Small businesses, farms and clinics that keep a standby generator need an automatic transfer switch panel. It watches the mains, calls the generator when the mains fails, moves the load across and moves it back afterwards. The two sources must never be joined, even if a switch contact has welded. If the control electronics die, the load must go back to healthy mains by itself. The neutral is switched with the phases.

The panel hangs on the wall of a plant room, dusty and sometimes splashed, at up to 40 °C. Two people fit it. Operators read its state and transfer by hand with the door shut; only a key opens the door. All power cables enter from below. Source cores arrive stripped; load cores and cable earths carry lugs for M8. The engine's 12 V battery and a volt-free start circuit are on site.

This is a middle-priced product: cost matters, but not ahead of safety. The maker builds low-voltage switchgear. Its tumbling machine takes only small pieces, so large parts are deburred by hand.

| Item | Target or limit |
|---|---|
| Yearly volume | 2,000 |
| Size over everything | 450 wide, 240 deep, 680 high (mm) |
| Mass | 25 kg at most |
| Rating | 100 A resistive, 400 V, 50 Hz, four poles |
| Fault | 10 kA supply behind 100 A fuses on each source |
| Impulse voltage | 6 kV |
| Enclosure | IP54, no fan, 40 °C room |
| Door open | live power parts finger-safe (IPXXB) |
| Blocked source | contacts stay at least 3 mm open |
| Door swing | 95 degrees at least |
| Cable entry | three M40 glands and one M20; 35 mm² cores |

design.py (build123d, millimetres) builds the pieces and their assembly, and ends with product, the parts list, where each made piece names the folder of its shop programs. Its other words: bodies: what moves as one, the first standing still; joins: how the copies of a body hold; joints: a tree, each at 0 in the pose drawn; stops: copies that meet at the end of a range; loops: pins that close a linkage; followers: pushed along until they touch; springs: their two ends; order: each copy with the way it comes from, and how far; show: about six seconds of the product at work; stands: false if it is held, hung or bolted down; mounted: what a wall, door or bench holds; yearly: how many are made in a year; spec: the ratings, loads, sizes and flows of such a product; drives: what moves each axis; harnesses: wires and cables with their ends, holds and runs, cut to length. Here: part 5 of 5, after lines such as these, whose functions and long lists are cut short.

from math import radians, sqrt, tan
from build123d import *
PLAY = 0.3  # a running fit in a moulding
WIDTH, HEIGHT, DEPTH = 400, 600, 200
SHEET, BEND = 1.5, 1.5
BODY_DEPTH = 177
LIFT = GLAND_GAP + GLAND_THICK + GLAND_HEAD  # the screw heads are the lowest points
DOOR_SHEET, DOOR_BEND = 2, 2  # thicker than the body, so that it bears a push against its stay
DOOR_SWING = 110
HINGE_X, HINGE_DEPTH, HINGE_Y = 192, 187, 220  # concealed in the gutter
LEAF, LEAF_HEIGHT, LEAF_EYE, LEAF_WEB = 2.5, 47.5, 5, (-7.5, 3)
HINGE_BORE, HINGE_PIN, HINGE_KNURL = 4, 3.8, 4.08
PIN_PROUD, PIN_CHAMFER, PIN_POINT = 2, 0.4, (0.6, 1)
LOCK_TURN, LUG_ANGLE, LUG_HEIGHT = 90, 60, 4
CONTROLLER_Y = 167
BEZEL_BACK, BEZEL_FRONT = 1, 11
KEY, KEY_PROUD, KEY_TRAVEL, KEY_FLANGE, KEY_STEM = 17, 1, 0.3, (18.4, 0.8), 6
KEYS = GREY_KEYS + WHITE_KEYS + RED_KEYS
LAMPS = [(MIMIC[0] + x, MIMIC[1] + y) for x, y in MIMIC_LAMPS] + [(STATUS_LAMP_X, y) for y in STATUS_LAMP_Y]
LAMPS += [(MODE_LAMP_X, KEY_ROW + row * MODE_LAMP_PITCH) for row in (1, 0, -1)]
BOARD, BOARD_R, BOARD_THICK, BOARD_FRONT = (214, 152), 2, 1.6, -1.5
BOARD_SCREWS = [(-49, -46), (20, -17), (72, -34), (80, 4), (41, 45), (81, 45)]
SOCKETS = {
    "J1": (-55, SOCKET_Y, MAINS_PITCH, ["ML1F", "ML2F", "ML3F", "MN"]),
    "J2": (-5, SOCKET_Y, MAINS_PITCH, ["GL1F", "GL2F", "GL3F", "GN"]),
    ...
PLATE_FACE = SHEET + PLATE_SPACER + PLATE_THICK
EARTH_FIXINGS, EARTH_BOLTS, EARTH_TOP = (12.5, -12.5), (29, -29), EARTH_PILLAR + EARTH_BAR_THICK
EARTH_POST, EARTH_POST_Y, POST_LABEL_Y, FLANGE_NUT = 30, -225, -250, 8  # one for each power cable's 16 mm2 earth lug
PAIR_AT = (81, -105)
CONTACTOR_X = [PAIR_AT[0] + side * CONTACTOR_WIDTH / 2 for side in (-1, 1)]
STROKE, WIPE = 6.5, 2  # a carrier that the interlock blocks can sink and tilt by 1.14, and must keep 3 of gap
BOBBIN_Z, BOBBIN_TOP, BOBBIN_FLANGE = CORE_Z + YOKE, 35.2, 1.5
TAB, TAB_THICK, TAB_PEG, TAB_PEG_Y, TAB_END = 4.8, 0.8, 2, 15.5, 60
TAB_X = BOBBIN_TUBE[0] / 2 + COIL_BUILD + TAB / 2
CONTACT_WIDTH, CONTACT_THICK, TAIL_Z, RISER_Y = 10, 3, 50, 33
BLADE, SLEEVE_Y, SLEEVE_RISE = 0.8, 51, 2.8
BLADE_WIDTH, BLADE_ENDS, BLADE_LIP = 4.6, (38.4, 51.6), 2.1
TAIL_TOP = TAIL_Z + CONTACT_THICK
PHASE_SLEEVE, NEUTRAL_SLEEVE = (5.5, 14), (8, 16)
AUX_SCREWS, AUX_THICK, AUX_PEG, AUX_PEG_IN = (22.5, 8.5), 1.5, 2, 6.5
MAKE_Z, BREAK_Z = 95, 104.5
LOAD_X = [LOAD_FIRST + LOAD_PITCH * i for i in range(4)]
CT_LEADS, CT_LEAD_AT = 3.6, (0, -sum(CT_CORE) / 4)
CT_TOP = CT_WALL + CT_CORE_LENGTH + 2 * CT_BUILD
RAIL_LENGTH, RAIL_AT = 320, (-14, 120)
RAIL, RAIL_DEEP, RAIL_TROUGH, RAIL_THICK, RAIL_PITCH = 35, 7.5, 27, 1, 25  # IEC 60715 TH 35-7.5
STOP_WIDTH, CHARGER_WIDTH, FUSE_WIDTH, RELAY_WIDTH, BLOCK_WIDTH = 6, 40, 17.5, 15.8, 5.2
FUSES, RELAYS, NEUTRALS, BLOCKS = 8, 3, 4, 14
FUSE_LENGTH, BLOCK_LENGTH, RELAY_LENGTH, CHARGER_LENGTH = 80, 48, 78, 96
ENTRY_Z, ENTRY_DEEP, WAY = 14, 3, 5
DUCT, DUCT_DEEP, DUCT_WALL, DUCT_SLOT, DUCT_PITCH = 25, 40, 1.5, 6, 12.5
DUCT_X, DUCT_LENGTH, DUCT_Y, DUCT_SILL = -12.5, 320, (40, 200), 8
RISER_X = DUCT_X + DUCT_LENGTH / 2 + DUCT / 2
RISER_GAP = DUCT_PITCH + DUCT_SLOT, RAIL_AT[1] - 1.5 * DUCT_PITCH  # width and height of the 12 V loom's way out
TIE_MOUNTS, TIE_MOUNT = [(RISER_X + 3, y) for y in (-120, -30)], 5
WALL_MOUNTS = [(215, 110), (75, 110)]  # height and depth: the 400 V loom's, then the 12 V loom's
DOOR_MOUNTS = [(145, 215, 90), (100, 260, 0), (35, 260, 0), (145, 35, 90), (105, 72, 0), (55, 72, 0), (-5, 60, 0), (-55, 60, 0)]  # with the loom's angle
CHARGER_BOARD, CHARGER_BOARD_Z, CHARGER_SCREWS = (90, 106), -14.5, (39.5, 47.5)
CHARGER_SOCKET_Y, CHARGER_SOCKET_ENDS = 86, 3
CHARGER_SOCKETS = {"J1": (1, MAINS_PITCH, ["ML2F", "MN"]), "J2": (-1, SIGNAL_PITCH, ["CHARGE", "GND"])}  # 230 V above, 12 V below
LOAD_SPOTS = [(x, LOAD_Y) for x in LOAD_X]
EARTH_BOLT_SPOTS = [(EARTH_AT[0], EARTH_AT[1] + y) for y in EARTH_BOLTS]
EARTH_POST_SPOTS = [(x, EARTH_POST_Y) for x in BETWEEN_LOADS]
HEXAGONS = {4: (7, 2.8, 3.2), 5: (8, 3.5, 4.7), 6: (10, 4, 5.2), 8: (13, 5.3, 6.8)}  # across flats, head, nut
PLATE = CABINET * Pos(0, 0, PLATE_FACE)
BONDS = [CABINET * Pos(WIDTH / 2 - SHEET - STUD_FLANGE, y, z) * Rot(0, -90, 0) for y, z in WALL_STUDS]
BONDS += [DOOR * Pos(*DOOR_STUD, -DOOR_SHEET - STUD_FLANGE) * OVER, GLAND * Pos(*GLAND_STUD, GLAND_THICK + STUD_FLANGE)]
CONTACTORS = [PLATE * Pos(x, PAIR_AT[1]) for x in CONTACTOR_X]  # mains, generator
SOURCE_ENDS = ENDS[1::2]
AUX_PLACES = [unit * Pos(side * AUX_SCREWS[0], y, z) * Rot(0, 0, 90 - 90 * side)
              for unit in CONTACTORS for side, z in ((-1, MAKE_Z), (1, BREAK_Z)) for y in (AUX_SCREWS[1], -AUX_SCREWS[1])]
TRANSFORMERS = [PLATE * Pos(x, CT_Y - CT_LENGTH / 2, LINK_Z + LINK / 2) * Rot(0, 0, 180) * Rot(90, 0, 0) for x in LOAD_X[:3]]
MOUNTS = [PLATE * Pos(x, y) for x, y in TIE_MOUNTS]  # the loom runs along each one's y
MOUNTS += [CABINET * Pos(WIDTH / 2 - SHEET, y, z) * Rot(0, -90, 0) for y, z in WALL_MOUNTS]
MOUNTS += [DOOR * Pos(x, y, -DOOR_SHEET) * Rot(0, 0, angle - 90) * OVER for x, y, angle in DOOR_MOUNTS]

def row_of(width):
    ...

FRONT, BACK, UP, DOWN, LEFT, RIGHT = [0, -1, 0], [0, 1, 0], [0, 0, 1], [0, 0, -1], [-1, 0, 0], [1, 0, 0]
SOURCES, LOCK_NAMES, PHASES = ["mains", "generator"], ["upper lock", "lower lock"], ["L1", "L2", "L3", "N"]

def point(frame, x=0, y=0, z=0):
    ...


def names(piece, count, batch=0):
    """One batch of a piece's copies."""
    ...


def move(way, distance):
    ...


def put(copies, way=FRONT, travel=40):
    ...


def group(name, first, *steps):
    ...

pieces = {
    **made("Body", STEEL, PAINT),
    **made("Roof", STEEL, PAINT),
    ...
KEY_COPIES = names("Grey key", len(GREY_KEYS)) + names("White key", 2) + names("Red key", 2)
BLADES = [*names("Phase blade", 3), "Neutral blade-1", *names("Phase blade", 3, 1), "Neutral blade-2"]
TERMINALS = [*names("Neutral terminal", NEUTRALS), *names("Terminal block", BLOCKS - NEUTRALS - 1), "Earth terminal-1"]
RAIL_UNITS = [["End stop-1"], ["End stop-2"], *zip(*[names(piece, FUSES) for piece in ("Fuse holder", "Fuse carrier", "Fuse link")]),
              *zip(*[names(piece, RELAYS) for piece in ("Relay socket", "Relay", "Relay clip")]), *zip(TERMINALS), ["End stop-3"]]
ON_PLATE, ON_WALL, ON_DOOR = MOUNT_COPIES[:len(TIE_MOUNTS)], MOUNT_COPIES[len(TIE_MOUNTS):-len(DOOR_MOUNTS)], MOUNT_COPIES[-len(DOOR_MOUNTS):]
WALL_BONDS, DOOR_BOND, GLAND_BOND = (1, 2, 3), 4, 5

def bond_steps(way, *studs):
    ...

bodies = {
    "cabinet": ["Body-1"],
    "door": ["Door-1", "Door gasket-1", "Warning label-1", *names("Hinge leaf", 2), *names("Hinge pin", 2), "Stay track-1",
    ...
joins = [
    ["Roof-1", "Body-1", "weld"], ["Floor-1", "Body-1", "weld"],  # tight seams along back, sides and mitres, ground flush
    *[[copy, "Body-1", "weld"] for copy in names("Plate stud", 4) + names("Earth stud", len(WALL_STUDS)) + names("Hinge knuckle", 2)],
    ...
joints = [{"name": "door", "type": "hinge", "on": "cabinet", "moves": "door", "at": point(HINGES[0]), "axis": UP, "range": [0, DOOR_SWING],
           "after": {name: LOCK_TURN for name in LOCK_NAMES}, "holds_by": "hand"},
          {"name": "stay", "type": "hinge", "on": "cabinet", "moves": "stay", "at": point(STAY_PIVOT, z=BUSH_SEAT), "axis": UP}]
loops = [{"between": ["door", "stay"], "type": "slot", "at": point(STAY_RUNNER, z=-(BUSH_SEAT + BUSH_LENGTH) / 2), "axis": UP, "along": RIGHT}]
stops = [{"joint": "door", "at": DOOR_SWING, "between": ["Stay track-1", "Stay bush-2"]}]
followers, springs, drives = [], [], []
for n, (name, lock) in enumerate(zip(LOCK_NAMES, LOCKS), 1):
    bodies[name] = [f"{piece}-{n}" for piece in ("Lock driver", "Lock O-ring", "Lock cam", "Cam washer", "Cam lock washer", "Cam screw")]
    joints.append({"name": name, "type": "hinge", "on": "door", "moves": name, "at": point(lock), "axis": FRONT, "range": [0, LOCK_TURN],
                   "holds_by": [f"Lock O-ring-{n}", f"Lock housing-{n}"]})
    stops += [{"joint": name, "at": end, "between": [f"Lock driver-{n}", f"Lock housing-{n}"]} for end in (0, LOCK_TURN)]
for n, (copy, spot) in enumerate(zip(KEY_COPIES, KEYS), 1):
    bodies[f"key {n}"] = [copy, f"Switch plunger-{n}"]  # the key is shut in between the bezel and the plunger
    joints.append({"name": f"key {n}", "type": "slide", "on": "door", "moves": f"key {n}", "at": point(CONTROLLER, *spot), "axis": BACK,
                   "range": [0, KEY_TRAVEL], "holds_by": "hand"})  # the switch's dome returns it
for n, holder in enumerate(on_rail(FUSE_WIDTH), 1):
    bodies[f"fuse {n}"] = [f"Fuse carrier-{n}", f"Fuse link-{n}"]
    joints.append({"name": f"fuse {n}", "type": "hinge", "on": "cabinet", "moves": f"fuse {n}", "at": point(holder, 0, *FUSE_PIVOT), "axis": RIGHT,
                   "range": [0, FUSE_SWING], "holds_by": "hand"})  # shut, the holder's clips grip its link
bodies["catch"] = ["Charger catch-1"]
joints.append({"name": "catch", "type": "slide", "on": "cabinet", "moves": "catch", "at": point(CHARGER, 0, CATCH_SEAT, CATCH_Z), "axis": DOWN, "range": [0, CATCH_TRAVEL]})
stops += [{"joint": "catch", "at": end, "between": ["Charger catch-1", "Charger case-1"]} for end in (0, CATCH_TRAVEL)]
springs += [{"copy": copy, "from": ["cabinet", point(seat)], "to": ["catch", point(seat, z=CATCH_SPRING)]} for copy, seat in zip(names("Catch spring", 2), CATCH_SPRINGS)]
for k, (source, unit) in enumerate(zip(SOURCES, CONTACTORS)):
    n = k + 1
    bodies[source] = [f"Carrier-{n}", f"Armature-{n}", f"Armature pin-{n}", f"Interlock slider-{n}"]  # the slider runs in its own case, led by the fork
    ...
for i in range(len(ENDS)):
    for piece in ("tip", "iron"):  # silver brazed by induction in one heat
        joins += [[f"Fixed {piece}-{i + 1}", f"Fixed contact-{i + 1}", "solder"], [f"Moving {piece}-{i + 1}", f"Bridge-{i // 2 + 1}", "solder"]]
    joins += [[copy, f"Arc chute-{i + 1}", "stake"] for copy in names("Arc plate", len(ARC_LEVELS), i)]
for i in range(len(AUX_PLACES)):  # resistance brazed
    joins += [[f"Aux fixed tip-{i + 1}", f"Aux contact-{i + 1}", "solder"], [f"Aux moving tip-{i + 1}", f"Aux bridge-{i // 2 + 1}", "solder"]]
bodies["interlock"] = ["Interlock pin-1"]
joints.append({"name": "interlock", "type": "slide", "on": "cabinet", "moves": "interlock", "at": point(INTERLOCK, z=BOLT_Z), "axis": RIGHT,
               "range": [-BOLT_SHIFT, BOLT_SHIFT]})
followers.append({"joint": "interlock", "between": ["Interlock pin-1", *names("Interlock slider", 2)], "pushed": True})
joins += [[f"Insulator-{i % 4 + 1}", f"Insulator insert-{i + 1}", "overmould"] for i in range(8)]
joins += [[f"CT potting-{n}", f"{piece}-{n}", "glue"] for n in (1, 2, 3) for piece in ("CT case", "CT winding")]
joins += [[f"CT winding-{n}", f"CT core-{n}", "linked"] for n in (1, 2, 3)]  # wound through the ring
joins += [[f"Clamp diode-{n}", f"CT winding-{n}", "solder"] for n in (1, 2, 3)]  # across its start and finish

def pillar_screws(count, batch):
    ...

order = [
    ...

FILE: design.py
    *[{"group": f"insulator {n}", "steps": [{"put": [f"Insulator insert-{n}", f"Insulator insert-{n + 4}"]}, {"put": [f"Insulator-{n}"], "in_place": "poured"}]} for n in (1, 2, 3, 4)],
    *[group(f"toroid {n}", f"CT core-{n}", {"put": [f"CT winding-{n}"], "in_place": "wound"}, put(f"Clamp diode-{n}", UP)) for n in (1, 2, 3)],
    *[group(f"transformer {n}", f"CT case-{n}", put(f"@toroid {n}", UP), {"put": [f"CT potting-{n}"], "in_place": "poured"}) for n in (1, 2, 3)],
    *[group(f"earth bolt {n}", f"Earth bolt-{n}", put(f"Earth bar nut-{n}", BACK),
            put(f"Earth lock washer-{n + 2}", BACK), put(f"Earth bar washer-{n + 2}", BACK)) for n in (1, 2)],
    {"group": "links", "steps": [{"put": names("Link comb", 2)}, *[put(f"Link {phase}-1") for phase in PHASES], put(names("Link comb", 2, 1))]},
    group("catch", "Charger catch-1", put(names("Catch spring", 2), DOWN)),
    group("charger", "Charger case-1", put("Charger board-1", RIGHT), put("@catch", RIGHT), put("Charger cover-1", RIGHT), put(names("Charger screw", 4), RIGHT)),
    group("plate", "Mounting plate-1",
          put(names("Earth label", 2)), put(ON_PLATE),
          put("@changeover"),
          *[put(names(f"Foot {piece}", 4), FRONT, 120) for piece in ("washer", "lock washer", "screw")],
          *[put(f"@insulator {n}") for n in (1, 2, 3, 4)], put(names("Insulator bolt", 4), BACK),
          *[put(f"@transformer {n}") for n in (1, 2, 3)], put(names("CT screw", 6), FRONT, 80),
          put(names("Comb pillar", 4)), *pillar_screws(4, 0),
          {"put": ["@links"], "path": [move(UP, 70), move(FRONT, 120)]}, put(names("Comb screw", 4)),
          put(names("Load stud", 4)), put(names("Load washer", 4)), put(names("Load spring washer", 4)), put(names("Load nut", 4)),
          # The blades' lips pass under the lifted pressure plates; the covers then keep screws and plates down
          put(BLADES, DOWN) | {"aside": {copy: move(FRONT, BLADE_LIP - BLADE + PLAY) for copy in names("Pressure plate", 8)}},
          put(names("Terminal screw", 16)[1::2]), put(names("Contactor cover", 4)), put(names("Contactor cap", 2)), put(names("Cover screw", 8)),
          put(names("Earth pillar", 2)), *pillar_screws(2, 4),
          put(names("Earth post", 3), BACK), *[put(names(f"Earth {piece}", 3)) for piece in ("post nut", "lug washer", "spring washer", "lug nut")],
          put("DIN rail-1"), put(names("Rail screw", 3)), put("@charger", LEFT, 60),
          *[put(list(unit), FRONT, 70) for unit in RAIL_UNITS], put("Terminal bridge-1"),
          put(names("Cross duct", 2)), put("Riser duct-1", FRONT, 50), put(names("Duct screw", 6), FRONT, 50),
          put(names("Cross duct lid", 2)), put("Riser duct lid-1"),
          put(names("Guard pillar", 4)), *pillar_screws(4, 1), put("Touch guard-1"), put(names("Guard screw", 4))),
    {"put": ["@plate"], "path": [move(FRONT, 30), move(UP, 8), move(FRONT, 170)]},  # lifted over the stay's stud
    put(names("Plate nut", 4), FRONT, 200),
    put("Earth bar-1", FRONT, 200), put(names("Earth bar washer", 2)), put(names("Earth lock washer", 2)), put(names("Earth bar screw", 2)),
    put("@earth bolt 1"), put("@earth bolt 2"),
    *bond_steps(LEFT, *WALL_BONDS),
    *[put(f"Stay {piece}-1", UP) for piece in ("bush", "arm", "washer", "nut")],

    group("board", "Controller board-1", put("Display-1"),
          *[put([f"Key switch-{n}", f"Switch plunger-{n}"]) for n in range(1, len(KEYS) + 1)]),
    group("controller", "Bezel-1", put("Window-1"), put(names("Light pipe", len(LAMPS))), put(KEY_COPIES, BACK), put("Key membrane-1", BACK), put("@board", BACK),
          put(names("Board screw", len(BOARD_SCREWS)), BACK), put("Rear cover-1", BACK), put(names("Rear cover screw", 4), BACK), put("Controller gasket-1", BACK)),
    *[group(f"driver {n}", f"Lock driver-{n}", put(f"Lock O-ring-{n}")) for n in (1, 2)],
    group("door", "Door-1", put([f"Earth stud-{DOOR_BOND}", *names("Hinge leaf", 2), "Stay track-1"], BACK),
          put(["Door gasket-1", *ON_DOOR], BACK), put("Warning label-1"),
          put(names("Lock seal", 2)), put(names("Lock housing", 2)), put(names("Lock nut", 2), BACK), put("@driver 1"), put("@driver 2"),
          put(names("Lock cam", 2), BACK), put(names("Cam washer", 2), BACK), put(names("Cam lock washer", 2), BACK), put(names("Cam screw", 2), BACK),
          put("@controller"), put(names("Controller clamp", 4), BACK), put(names("Clamp screw", 4), BACK), put(names("Jack screw", 4), BACK),
          *bond_steps(BACK, DOOR_BOND)),
    {"put": ["@door"], "path": [move(RIGHT, 15.5), move(FRONT, 60)]},
    {"put": names("Hinge pin", 2), "path": [move(UP, LEAF_HEIGHT + 2 * PIN_PROUD), move(BACK, HINGE_DEPTH - BODY_DEPTH - HINGE_BORE / 2), move(RIGHT, 30)]},
    *[{"put": [copy], "path": [move(UP, 15), move(BACK, 60), move(DOWN, 80)]} for copy in bodies["stay"][1:]],
    group("gland plate", "Gland plate-1", put(f"Earth stud-{GLAND_BOND}", UP), *bond_steps(UP, GLAND_BOND)),
    put("Gland gasket-1", DOWN), put(names("Gland stop", 6), DOWN), put("@gland plate", DOWN), put(names("Gland screw", 6), DOWN),
]

# Supplies and loads. On the rail: charger G1, fuses F1 to F8, relays K1 to K3, terminals X1 to X14; a is a device's upper end, b its lower.
#   Mains, 400 V 100 A: the installer's cable, on the left contactor's lower cages.
#   Generator, 400 V 100 A: the installer's cable, on the right contactor's lower cages.
#   Load, 400 V 100 A: from both contactors' upper cages, by the links, to the M8 studs.
#   Sensing, 400 V: from the lower cages, unfused and therefore sleeved (IEC 61439-1, 8.6.4), to F3 to F8 and X1 to X4; on at 6 A by the 400 V loom to J1 and J2.
#   Coils, 230 V 0.1 A: each from its own source's L1 fuse, by K1 or K2 and the other contactor's break contact, back to its neutral.
#     K1 feeds the mains coil by its break contact, 11 to 12, so a dead controller leaves the load on the mains. K2 and K3 make, 11 to 14.
#   Charger, 230 V 0.2 A: from F4 and X2. Its 13.7 V 2 A go by F2 to X5 and X6, where the installer brings a fused lead from the engine's battery.
#   Controller, 12 V 0.3 A: from X5 by F1, and from X6, by the 12 V loom to J3.
#   Relay coils, 12 V 0.04 A, and the contactors' make contacts: by the 12 V loom to J4.
#   Horn, 12 V 0.1 A behind a fuse of its own, and RS-485: the installer's, tied along the 12 V loom and to the door's last two mounts, on J6.
#   Engine start, free of voltage: K3's contact, on X7 and X8.
#   Current transformers, 1 A: S1 by X9 to X11 to J5; S2 to X12 to X14, which are bridged and earthed to the rail, apart from the battery's minus.
#   Earth: each power cable's on its own M8 post; in 10 mm2 from the bar to the body and on to the gland plate, in 6 mm2 to the door.
LOOM_Z = TAIL_TOP + SLEEVE_RISE
TRUNK_Z = 62  # the trunk crosses in front of the eight power cores' ways in, and dives to the plate only beyond the last
LOOM_TIES = [(64, -195, TRUNK_Z, RIGHT), (92, -199, TRUNK_Z, RIGHT), (120, -200, TRUNK_Z, RIGHT),
             (141, -193, TRUNK_Z + 3, [1, -0.2, 0.8]), (164, -164, TRUNK_Z, [0, 0.45, 1])]
SENSING_TAILS = [("tie1", 57), ("tie1", 41), ("tie1", 30), ("tie2", 38), ("tie3", 49), ("tie3", 36), ("tie4", 33), ("tie5", 45)]
SENSING_TRUNK, SLEEVED_TRUNK = ["tie1", 29, "tie2", 28.5, "tie3", 23, "tie4", 39, "tie5"], ["tie5", 74, "mount1", 91, "mount2"]

SENSING_LANE, CT_LANE, LOW_LANE, HIGH_LANE = (3, 12.5), (-5, 18), (4, 24), (-3, 32)
ENTRY, PAST_WALL, LOWER, UPPER = RAIL_DEEP + ENTRY_Z, DUCT / 2 + 6, 0, 1
TAB_Z, UNDER_NOSE, UNDER_LINKS = BOBBIN_TOP + TAB_THICK / 2, PAIR_AT[1] - 35, PAIR_AT[1] + 88
BELOW_DUCT = DUCT_Y[LOWER] - 26
DOOR_LOOM, LOOP_DROP, PLUG_Z, CHARGER_TURN = 9, 80, 135, CHARGER_LENGTH / 2 + 28
WALL_X, WALL_Z = WIDTH / 2 - SHEET - TIE_MOUNT - DOOR_LOOM / 2, WALL_MOUNTS[0][1] - PLATE_FACE
DOOR_Z = DEPTH - DOOR_SHEET - TIE_MOUNT - DOOR_LOOM / 2 - PLATE_FACE
FIRST_ON_WALL, FIRST_ON_DOOR = len(ON_PLATE) + 1, len(ON_PLATE + ON_WALL) + 1
IN_RISER = {"in": "Riser duct-1"}
FITTED, HUNG = {"after": "Duct screw-1"}, {"after": "Hinge pin-1"}
SOURCE_NETS = [f"{source[0].upper()}{phase}" for source in SOURCES for phase in PHASES]
RELAY_WAYS = {"a": {"12": -WAY, "11": 0, "14": WAY}, "b": {"A1": -WAY, "A2": WAY}}  # IEC 60947-1, annex L
FUSED = dict(zip([net for net in SOURCE_NETS if "L" in net], range(3, 9)))
DEVICES = {f"{letter}{n}": (copy, x, length) for letter, copies, width, length in (
    ("F", names("Fuse holder", FUSES), FUSE_WIDTH, FUSE_LENGTH), ("K", names("Relay socket", RELAYS), RELAY_WIDTH, RELAY_LENGTH),
    ("X", TERMINALS, BLOCK_WIDTH, BLOCK_LENGTH))
    for n, (copy, x) in enumerate(zip(copies, row_of(width)), 1)}


def harness(name, wires):
    return {"name": name, **FITTED, "ends": {}, "holds": {}, "runs": [], "wires": wires}


def led(start, length, way, end, **how):
    return {"via": [start, length, *[point(PLATE, *spot) for spot in way], end], **how}


def dressed(start, way, end, **how):
    return led(start, 0, way, end, dressed=True, **how)


def breakout(loom, name, spot, along):
    loom["holds"][name] = {"at": point(PLATE, *spot), "along": along}
    return name


def tie_down(loom, n, diameter, **more):
    place = MOUNTS[n - 1]
    along = [round(b - a, 3) for a, b in zip(point(place), point(place, y=1))]
    loom["holds"][f"mount{n}"] = {"tie": f"Tie mount-{n}", "at": point(place, z=TIE_MOUNT + diameter / 2), "along": along, **more}


def rail_tails(loom, row):
    """Gives a ferrule to each wire that goes to the rail from one cross duct. A tail is its end, its x, its side of the duct and its way beyond."""
    side, out, letter = ((1, DOWN, "b"), (-1, UP, "a"))[row]
    wired, tails = {pin.split(".")[0] for wire in loom["wires"] for pin in wire[1:3]}, []
    for name, (copy, x, length) in DEVICES.items():
        if name + letter in wired:
            y = RAIL_AT[1] - side * length / 2
            ways = {"row": RIGHT, "pins": {pin: point(PLATE, x + way, y, ENTRY) for pin, way in RELAY_WAYS[letter].items()}} if name[0] == "K" else {}
            loom["ends"][name + letter] = {"on": copy, "by": "ferrule", "at": point(PLATE, x, y, ENTRY), "out": out, **ways}
            tails.append((name + letter, x, side, []))
    return tails


def charger_tail(loom, name, ref):
    """A plug on the charger; its wires leave the duct and rise to it."""
    way, pitch, _ = CHARGER_SOCKETS[ref]
    x, y = row_of(CHARGER_WIDTH)[0] + CHARGER_BOARD_Z + BOARD_THICK + pitch, RAIL_AT[1] + way * CHARGER_TURN
    beside = DUCT_Y[way > 0] - way * PAST_WALL
    loom["ends"][name] = {"board": "Charger board-1", "ref": ref}
    return name, x, -way, [(x, beside, DUCT_DEEP + 5), (x, y, DUCT_DEEP + 16), (x, y, RAIL_DEEP + CHARGER_SOCKET_Y)]


def comb(loom, start, row, lane, tails, way=(), heading=-1, cover=None, **how):
    """Lays a trunk along a cross duct, with a breakout before each slot that wires leave by. Gives the first breakout."""
    y, z, slots, trunk = DUCT_Y[row] + lane[0], lane[1], {}, []
    covered = {"cover": cover} if cover else {}
    for end, x, side, beyond in tails:
        slots.setdefault(DUCT_X + round((x - DUCT_X) / DUCT_PITCH) * DUCT_PITCH, []).append((end, side, beyond))
    for n, (slot, leaving) in enumerate(sorted(slots.items(), reverse=heading < 0), 1):
        if n < len(slots) or len(leaving) > 1:
            trunk += [0, breakout(loom, f"slot{len(loom['holds'])}", (slot - heading * DUCT_PITCH, y, z), LEFT)]
        for i, (end, side, beyond) in enumerate(leaving):
            level = z + 3 * (i - (len(leaving) - 1) / 2)
            loom["runs"].append(dressed(trunk[-1], [(slot, y, z), (slot, DUCT_Y[row] + side * PAST_WALL, level), *beyond], end, **covered))
    loom["runs"] += [dressed(start, way, trunk[1], **how, **covered)] if start else []
    loom["runs"].append({"via": trunk[1:], "dressed": True, "in": f"Cross duct-{row + 1}", **covered})
    return trunk[1]


def aux_fork(n):
    place, out = AUX_PLACES[n - 1], UP if n % 2 else DOWN
    return {"on": f"Aux contact-{n}", "by": "fork M3", "at": point(place, z=AUX_THICK), "out": out, "row": FRONT}


def coil_spade(k, side):
    return {"on": f"Coil terminal-{2 * k + 1 + (side > 0)}", "by": "spade 4.8", "at": point(CONTACTORS[k], side * TAB_X, TAB_END - 6, TAB_Z), "out": UP}


def to_door(loom, wall, mounts, lengths, plugs):
    """Crosses the hinge in a hanging loop, follows the door's mounts, and turns into each plug from the mount named with it."""
    for n in (wall, *mounts):
        tie_down(loom, n, DOOR_LOOM, **HUNG)
    (door_x, door_y, _), (wall_y, _) = DOOR_MOUNTS[mounts[0] - FIRST_ON_DOOR], WALL_MOUNTS[wall - FIRST_ON_WALL]
    low = (wall_y + door_y) / 2 - LOOP_DROP
    loop = [(WALL_X - 6, low + 25, WALL_Z), (door_x + 15, low, (WALL_Z + DOOR_Z) / 2), (door_x, low + 25, DOOR_Z - 4)]
    first, second, third = [f"mount{n}" for n in mounts]
    loom["runs"] += [led(f"mount{wall}", lengths[0], loop, first, cover="spiral"), {"via": [first, lengths[1], second, lengths[2], third], "cover": "spiral"}]
    for ref, n in plugs.items():
        (x, y, *_), (_, lane, _) = SOCKETS[ref], DOOR_MOUNTS[n - FIRST_ON_DOOR]
        loom["ends"][ref] = {"board": "Controller board-1", "ref": ref, "keyed": "coding pegs", **HUNG}
        loom["runs"].append(dressed(f"mount{n}", [(x, lane, DOOR_Z - 1), (x, lane, PLUG_Z), (x, CONTROLLER_Y + y, PLUG_Z)], ref, cover="ties"))


def sensing_loom():
    """From the blades in the source cages, tied under the contactors, and then in a sleeve up the right side and through the lower duct to the rail."""
    neutrals = [(net, colour) for net in ("MN", "GN") for colour in ("blue", "black")]
    loom = harness("Sensing loom", [[net, f"{net}.1", f"F{n}b.1", "1.5 mm2 black", 0.5] for net, n in FUSED.items()]
                   + [[net, f"{net}.1", f"X{n}b.1", f"1.5 mm2 {colour}", 0.5] for n, (net, colour) in enumerate(neutrals, 1)])
    for net, copy, place, (hold, length) in zip(SOURCE_NETS, BLADES, SOURCE_ENDS, SENSING_TAILS):
        loom["ends"][net] = {"on": copy, "by": "lead", "out": DOWN, "at": point(place, 0, SLEEVE_Y + (NEUTRAL_SLEEVE if "N" in net else PHASE_SLEEVE)[1], LOOM_Z)}
        loom["runs"].append([net, length, hold])
    for i, (*spot, along) in enumerate(LOOM_TIES, 1):
        breakout(loom, f"tie{i}", spot, along)
    for n in (1, 2):
        tie_down(loom, n, 12)
    loom["runs"] += [{"via": SENSING_TRUNK, "cover": "ties"}, {"via": SLEEVED_TRUNK, "cover": "sleeve"}]
    comb(loom, "mount2", LOWER, SENSING_LANE, rail_tails(loom, LOWER), [(TIE_MOUNTS[1][0], DUCT_Y[LOWER] + SENSING_LANE[0], SENSING_LANE[1])], cover="sleeve")
    return loom


def ct_leads():
    """Each transformer's own two leads."""
    loom = harness("CT leads", [[net, f"T{n}.{pin}", f"X{block}b.1", f"0.5 mm2 {colour}", 1] for n in (1, 2, 3)
                                for net, pin, block, colour in ((f"CT{n}", 1, 8 + n, "red"), ("CT_COM", 2, 11 + n, "black"))])
    for n, place in enumerate(TRANSFORMERS, 1):
        loom["ends"][f"T{n}"] = {"on": f"CT winding-{n}", "by": "lead", "at": point(place, *CT_LEAD_AT, CT_TOP), "out": UP, "row": RIGHT, "pitch": CT_LEADS / 2}
    middle = comb(loom, None, LOWER, CT_LANE, rail_tails(loom, LOWER), heading=1)
    comb(loom, middle, LOWER, CT_LANE, [(f"T{n}", x, -1, []) for n, x in enumerate(LOAD_X[:3], 1)])
    return loom


def high_loom():
    """The fused 400 V wiring: to the controller, the charger, and by the relays to the contactors' coils."""
    black, blue = "0.75 mm2 flex black", "0.75 mm2 flex blue"
    wires = [[f"{net}F", f"F{n}a.1", f"J{1 + (n > 5)}.{net[-1]}", black, 0.01] for net, n in FUSED.items()]
    wires += [["MN", "X1a.1", "J1.4", blue, 0.01], ["GN", "X3a.1", "J2.4", blue, 0.01], ["ML2F", "F4a.1", "G1a.1", black, 0.2], ["MN", "X2a.1", "G1a.2", blue, 0.2]]
    loom, (lane, z), tails = harness("400 V loom", wires), HIGH_LANE, []
    for k, (source, x) in enumerate(zip(SOURCES, CONTACTOR_X)):
        s, break_x = source[0].upper(), CONTACTOR_X[1 - k] + AUX_SCREWS[0]
        wires += [[f"{s}L1F", f"F{FUSED[s + 'L1']}a.1", f"K{k + 1}a.11", black, 0.1], [f"{source} call", ("K1a.12", "K2a.14")[k], f"{s}call.1", black, 0.1],
                  [f"{s}N", f"X{2 * k + 2}a.1", f"{s}coil.1", blue, 0.1]]
        loom["ends"] |= {f"{s}call": aux_fork(7 - 4 * k), f"{s}coil": coil_spade(k, -1)}
        tails += [(f"{s}call", break_x, -1, [(break_x, BELOW_DUCT, BREAK_Z + 3)]), (f"{s}coil", x - TAB_X, -1, [(x - TAB_X, UNDER_LINKS, TAB_Z)])]
    breakout(loom, "corner", (RISER_X - 20, DUCT_Y[UPPER] + lane, z), LEFT)
    comb(loom, "corner", UPPER, HIGH_LANE, [*rail_tails(loom, UPPER), charger_tail(loom, "G1a", "J1")])
    comb(loom, "corner", LOWER, HIGH_LANE, tails, [(RISER_X + lane, y + lane, z) for y in DUCT_Y[::-1]], **IN_RISER)
    over = WALL_MOUNTS[0][0] + 28
    loom["runs"].append(dressed("corner", [(RISER_X, DUCT_Y[UPPER] + lane, z), (RISER_X, over, z), (WALL_X, over, WALL_Z)], "mount3", cover="spiral"))
    to_door(loom, 3, (5, 6, 7), (230, 74, 65.5), {"J1": 7, "J2": 7})
    return loom


def low_loom():
    """The 12 V wiring: battery, charger, relay coils, make contacts, engine start and the transformers' terminals."""
    red, black, grey = "0.75 mm2 flex red", "0.75 mm2 flex black", "0.5 mm2 flex grey"
    wires = [["BAT", "X5a.1", "F2a.1", red, 2], ["BAT", "F2a.1", "F1a.1", red, 0.3], ["BAT_F", "F1b.1", "J3.1", red, 0.3], ["GND", "X6a.1", "J3.2", black, 0.3],
             ["CHARGE", "G1b.1", "F2b.1", red, 2], ["GND", "G1b.2", "X6a.1", black, 2], ["START1", "K3a.11", "X7a.1", grey, 1], ["START2", "K3a.14", "X8a.1", grey, 1],
             ["COILS", "J4.1", "K3b.A1", grey, 0.13], ["COILS", "K3b.A1", "K2b.A1", grey, 0.08], ["COILS", "K2b.A1", "K1b.A1", grey, 0.04],
             ["M_SHUT", "J4.5", "shut1.1", grey, 0.01], ["G_SHUT", "J4.6", "shut2.1", grey, 0.01],
             ["GND", "J4.7", "common1.1", grey, 0.01], ["GND", "common1.1", "common2.1", grey, 0.01]]
    wires += [[f"K{n}", f"J4.{n + 1}", f"K{n}b.A2", grey, 0.04] for n in (1, 2, 3)]
    wires += [[net, f"X{8 + n}a.1", f"J5.{n}", "0.75 mm2 flex brown", 1] for n, net in enumerate(SOCKETS["J5"][3], 1)]
    loom, (lane, z), make_z = harness("12 V loom", wires), LOW_LANE, MAKE_Z + 3
    make_x = [x - AUX_SCREWS[0] for x in CONTACTOR_X]
    loom["ends"] |= {"shut1": aux_fork(1), "common1": aux_fork(2), "shut2": aux_fork(5), "common2": aux_fork(6)}
    tails = [(f"shut{n}", x - DUCT_PITCH, -1, [(x, BELOW_DUCT, make_z)]) for n, x in enumerate(make_x, 1)]
    beside = make_x[0] - 14.5
    tails.append(("common1", beside, -1, [(beside, BELOW_DUCT, make_z), (beside, UNDER_NOSE, make_z), (make_x[0], UNDER_NOSE, make_z)]))
    tails.append(charger_tail(loom, "G1b", "J2"))
    loom["runs"].append(dressed("common1", [(x, UNDER_NOSE + 3, make_z) for x in make_x], "common2"))
    breakout(loom, "gap", (RISER_X + lane, RISER_GAP[1] + 12, z), UP)
    for row, more in ((UPPER, []), (LOWER, tails)):
        comb(loom, "gap", row, LOW_LANE, rail_tails(loom, row) + more, [(RISER_X + lane, DUCT_Y[row] + lane, z)], **IN_RISER)
    loom["runs"].append(dressed("gap", [(RISER_X + lane, RISER_GAP[1], z), (WALL_X, RISER_GAP[1], z), (WALL_X, RISER_GAP[1], WALL_Z)], "mount4", cover="spiral"))
    to_door(loom, 4, (8, 9, 10), (205, 62, 50.5), {"J3": 9, "J4": 10, "J5": 10})
    return loom


def interlock_wire(k):
    """From the other contactor's break contact to this one's coil."""
    wire = harness(f"{SOURCES[k].capitalize()} interlock", [[f"{SOURCES[k]} coil", "a.1", "b.1", "1 mm2 black", 0.1]])
    wire["ends"] = {"a": aux_fork(8 - 4 * k), "b": coil_spade(k, 1)}
    beside, low, high = RISER_X + 2 + 4 * k, UNDER_NOSE - 3 * k, UNDER_LINKS - 6 * k
    front, back = BREAK_Z + 3, TAB_Z - 8 * (1 - k)
    way = [(CONTACTOR_X[1 - k] + AUX_SCREWS[0], low, front), (beside, low, front), (beside, PAIR_AT[1], back), (beside, high, back), (CONTACTOR_X[k] + TAB_X, high, back)]
    wire["runs"] = [dressed("a", way, "b")]
    return wire


def earth_wire(name, section, start, end, length, step=HUNG):
    return {"name": name, **step, "ends": {"a": start, "b": end}, "holds": {}, "runs": [["a", length, "b"]], "wires": [["PE", "a.1", "b.1", f"{section} mm2 green-yellow"]]}


def stud_ring(n, out, axis):
    return {"on": f"Earth stud-{n}", "by": "ring M6", "at": point(BONDS[n - 1], z=HEXAGONS[6][2]), "out": out, "row": axis}


BAR_RING = {"on": "Earth bolt-1", "by": "ring M5", "at": point(PLATE, *EARTH_BOLT_SPOTS[0], EARTH_TOP), "out": [0.5, 0, 1], "row": FRONT}
harnesses = [
    sensing_loom(), ct_leads(), low_loom(), high_loom(), interlock_wire(0), interlock_wire(1),
    earth_wire("Body earth", 10, BAR_RING, stud_ring(1, DOWN, LEFT), 90),
    earth_wire("Door earth", 6, stud_ring(2, UP, LEFT), stud_ring(DOOR_BOND, UP, BACK), 190),
    earth_wire("Gland plate earth", 10, stud_ring(3, BACK, LEFT), stud_ring(GLAND_BOND, RIGHT, UP), 130, {"after": "Gland screw-1"}),
]


def pulls_in(source):
    """The magnet takes up the air gap, the interlock and the wipe in turn."""
    return [{"move": {source: STROKE * i / 10}, "seconds": 0.06, "steady": True} for i in range(1, 11)]

product = {
    "name": "Automatic transfer switch panel, 100 A",
    "yearly": 2000,
    "pieces": pieces,
    "bodies": bodies,
    "joins": joins,
    "joints": joints,
    "loops": loops,
    "stops": stops,
    "followers": followers,
    "springs": springs,
    "drives": drives,
    "order": order,
    "harnesses": harnesses,
    "mounted": ["Body-1"],  # by four bolts with sealing washers, which take the blanking plugs' place
    "stands": False,
    "show": [
        {"light": True, "seconds": 0.3},
        {"move": {name: LOCK_TURN for name in LOCK_NAMES}, "seconds": 0.7},
        {"move": {"door": DOOR_SWING}, "seconds": 1.5},
        *pulls_in("mains"),
        {"move": {"mains": 0}, "seconds": 0.5},
        *pulls_in("generator"),
        {"move": {"generator": 0}, "seconds": 0.5},
        *pulls_in("mains"),
        {"move": {"door": 0}, "seconds": 1.3},
        {"move": {name: 0 for name in LOCK_NAMES}, "seconds": 0.5},
    ],
    "spec": {
        "size": [WIDTH, DEPTH + BEZEL_FRONT + KEY_PROUD, HEIGHT + LIFT],
        "grams": 20000,
        "volts": 400, "amps": 100, "hz": 50, "ka": 10, "bil_kv": 6, "watts_lost": 45, "cooling": "AN", "ip": 54,  # 10 kA behind the sources' 100 A fuses
        "mates": [
            ["DIN rail-1", "DIN rail"],
            ["Fuse holder-1", "DIN foot"],
            ["Relay socket-1", "DIN foot"],
            ["Terminal block-1", "DIN foot"],
            ["Charger case-1", "DIN foot"],
            *[[f"Load stud-{n}", "stud M8", point(PLATE, *spot, TAIL_Z), FRONT] for n, spot in enumerate(LOAD_SPOTS, 1)],
            *[[f"Earth post-{n}", "stud M8", point(PLATE, *spot, FLANGE_NUT), FRONT] for n, spot in enumerate(EARTH_POST_SPOTS, 1)],
            ["Earth bolt-2", "stud M5", point(PLATE, *EARTH_BOLT_SPOTS[1], EARTH_TOP), FRONT],
            ["Fuse link-1", "fuse 10x38"],
        ],
    },
}
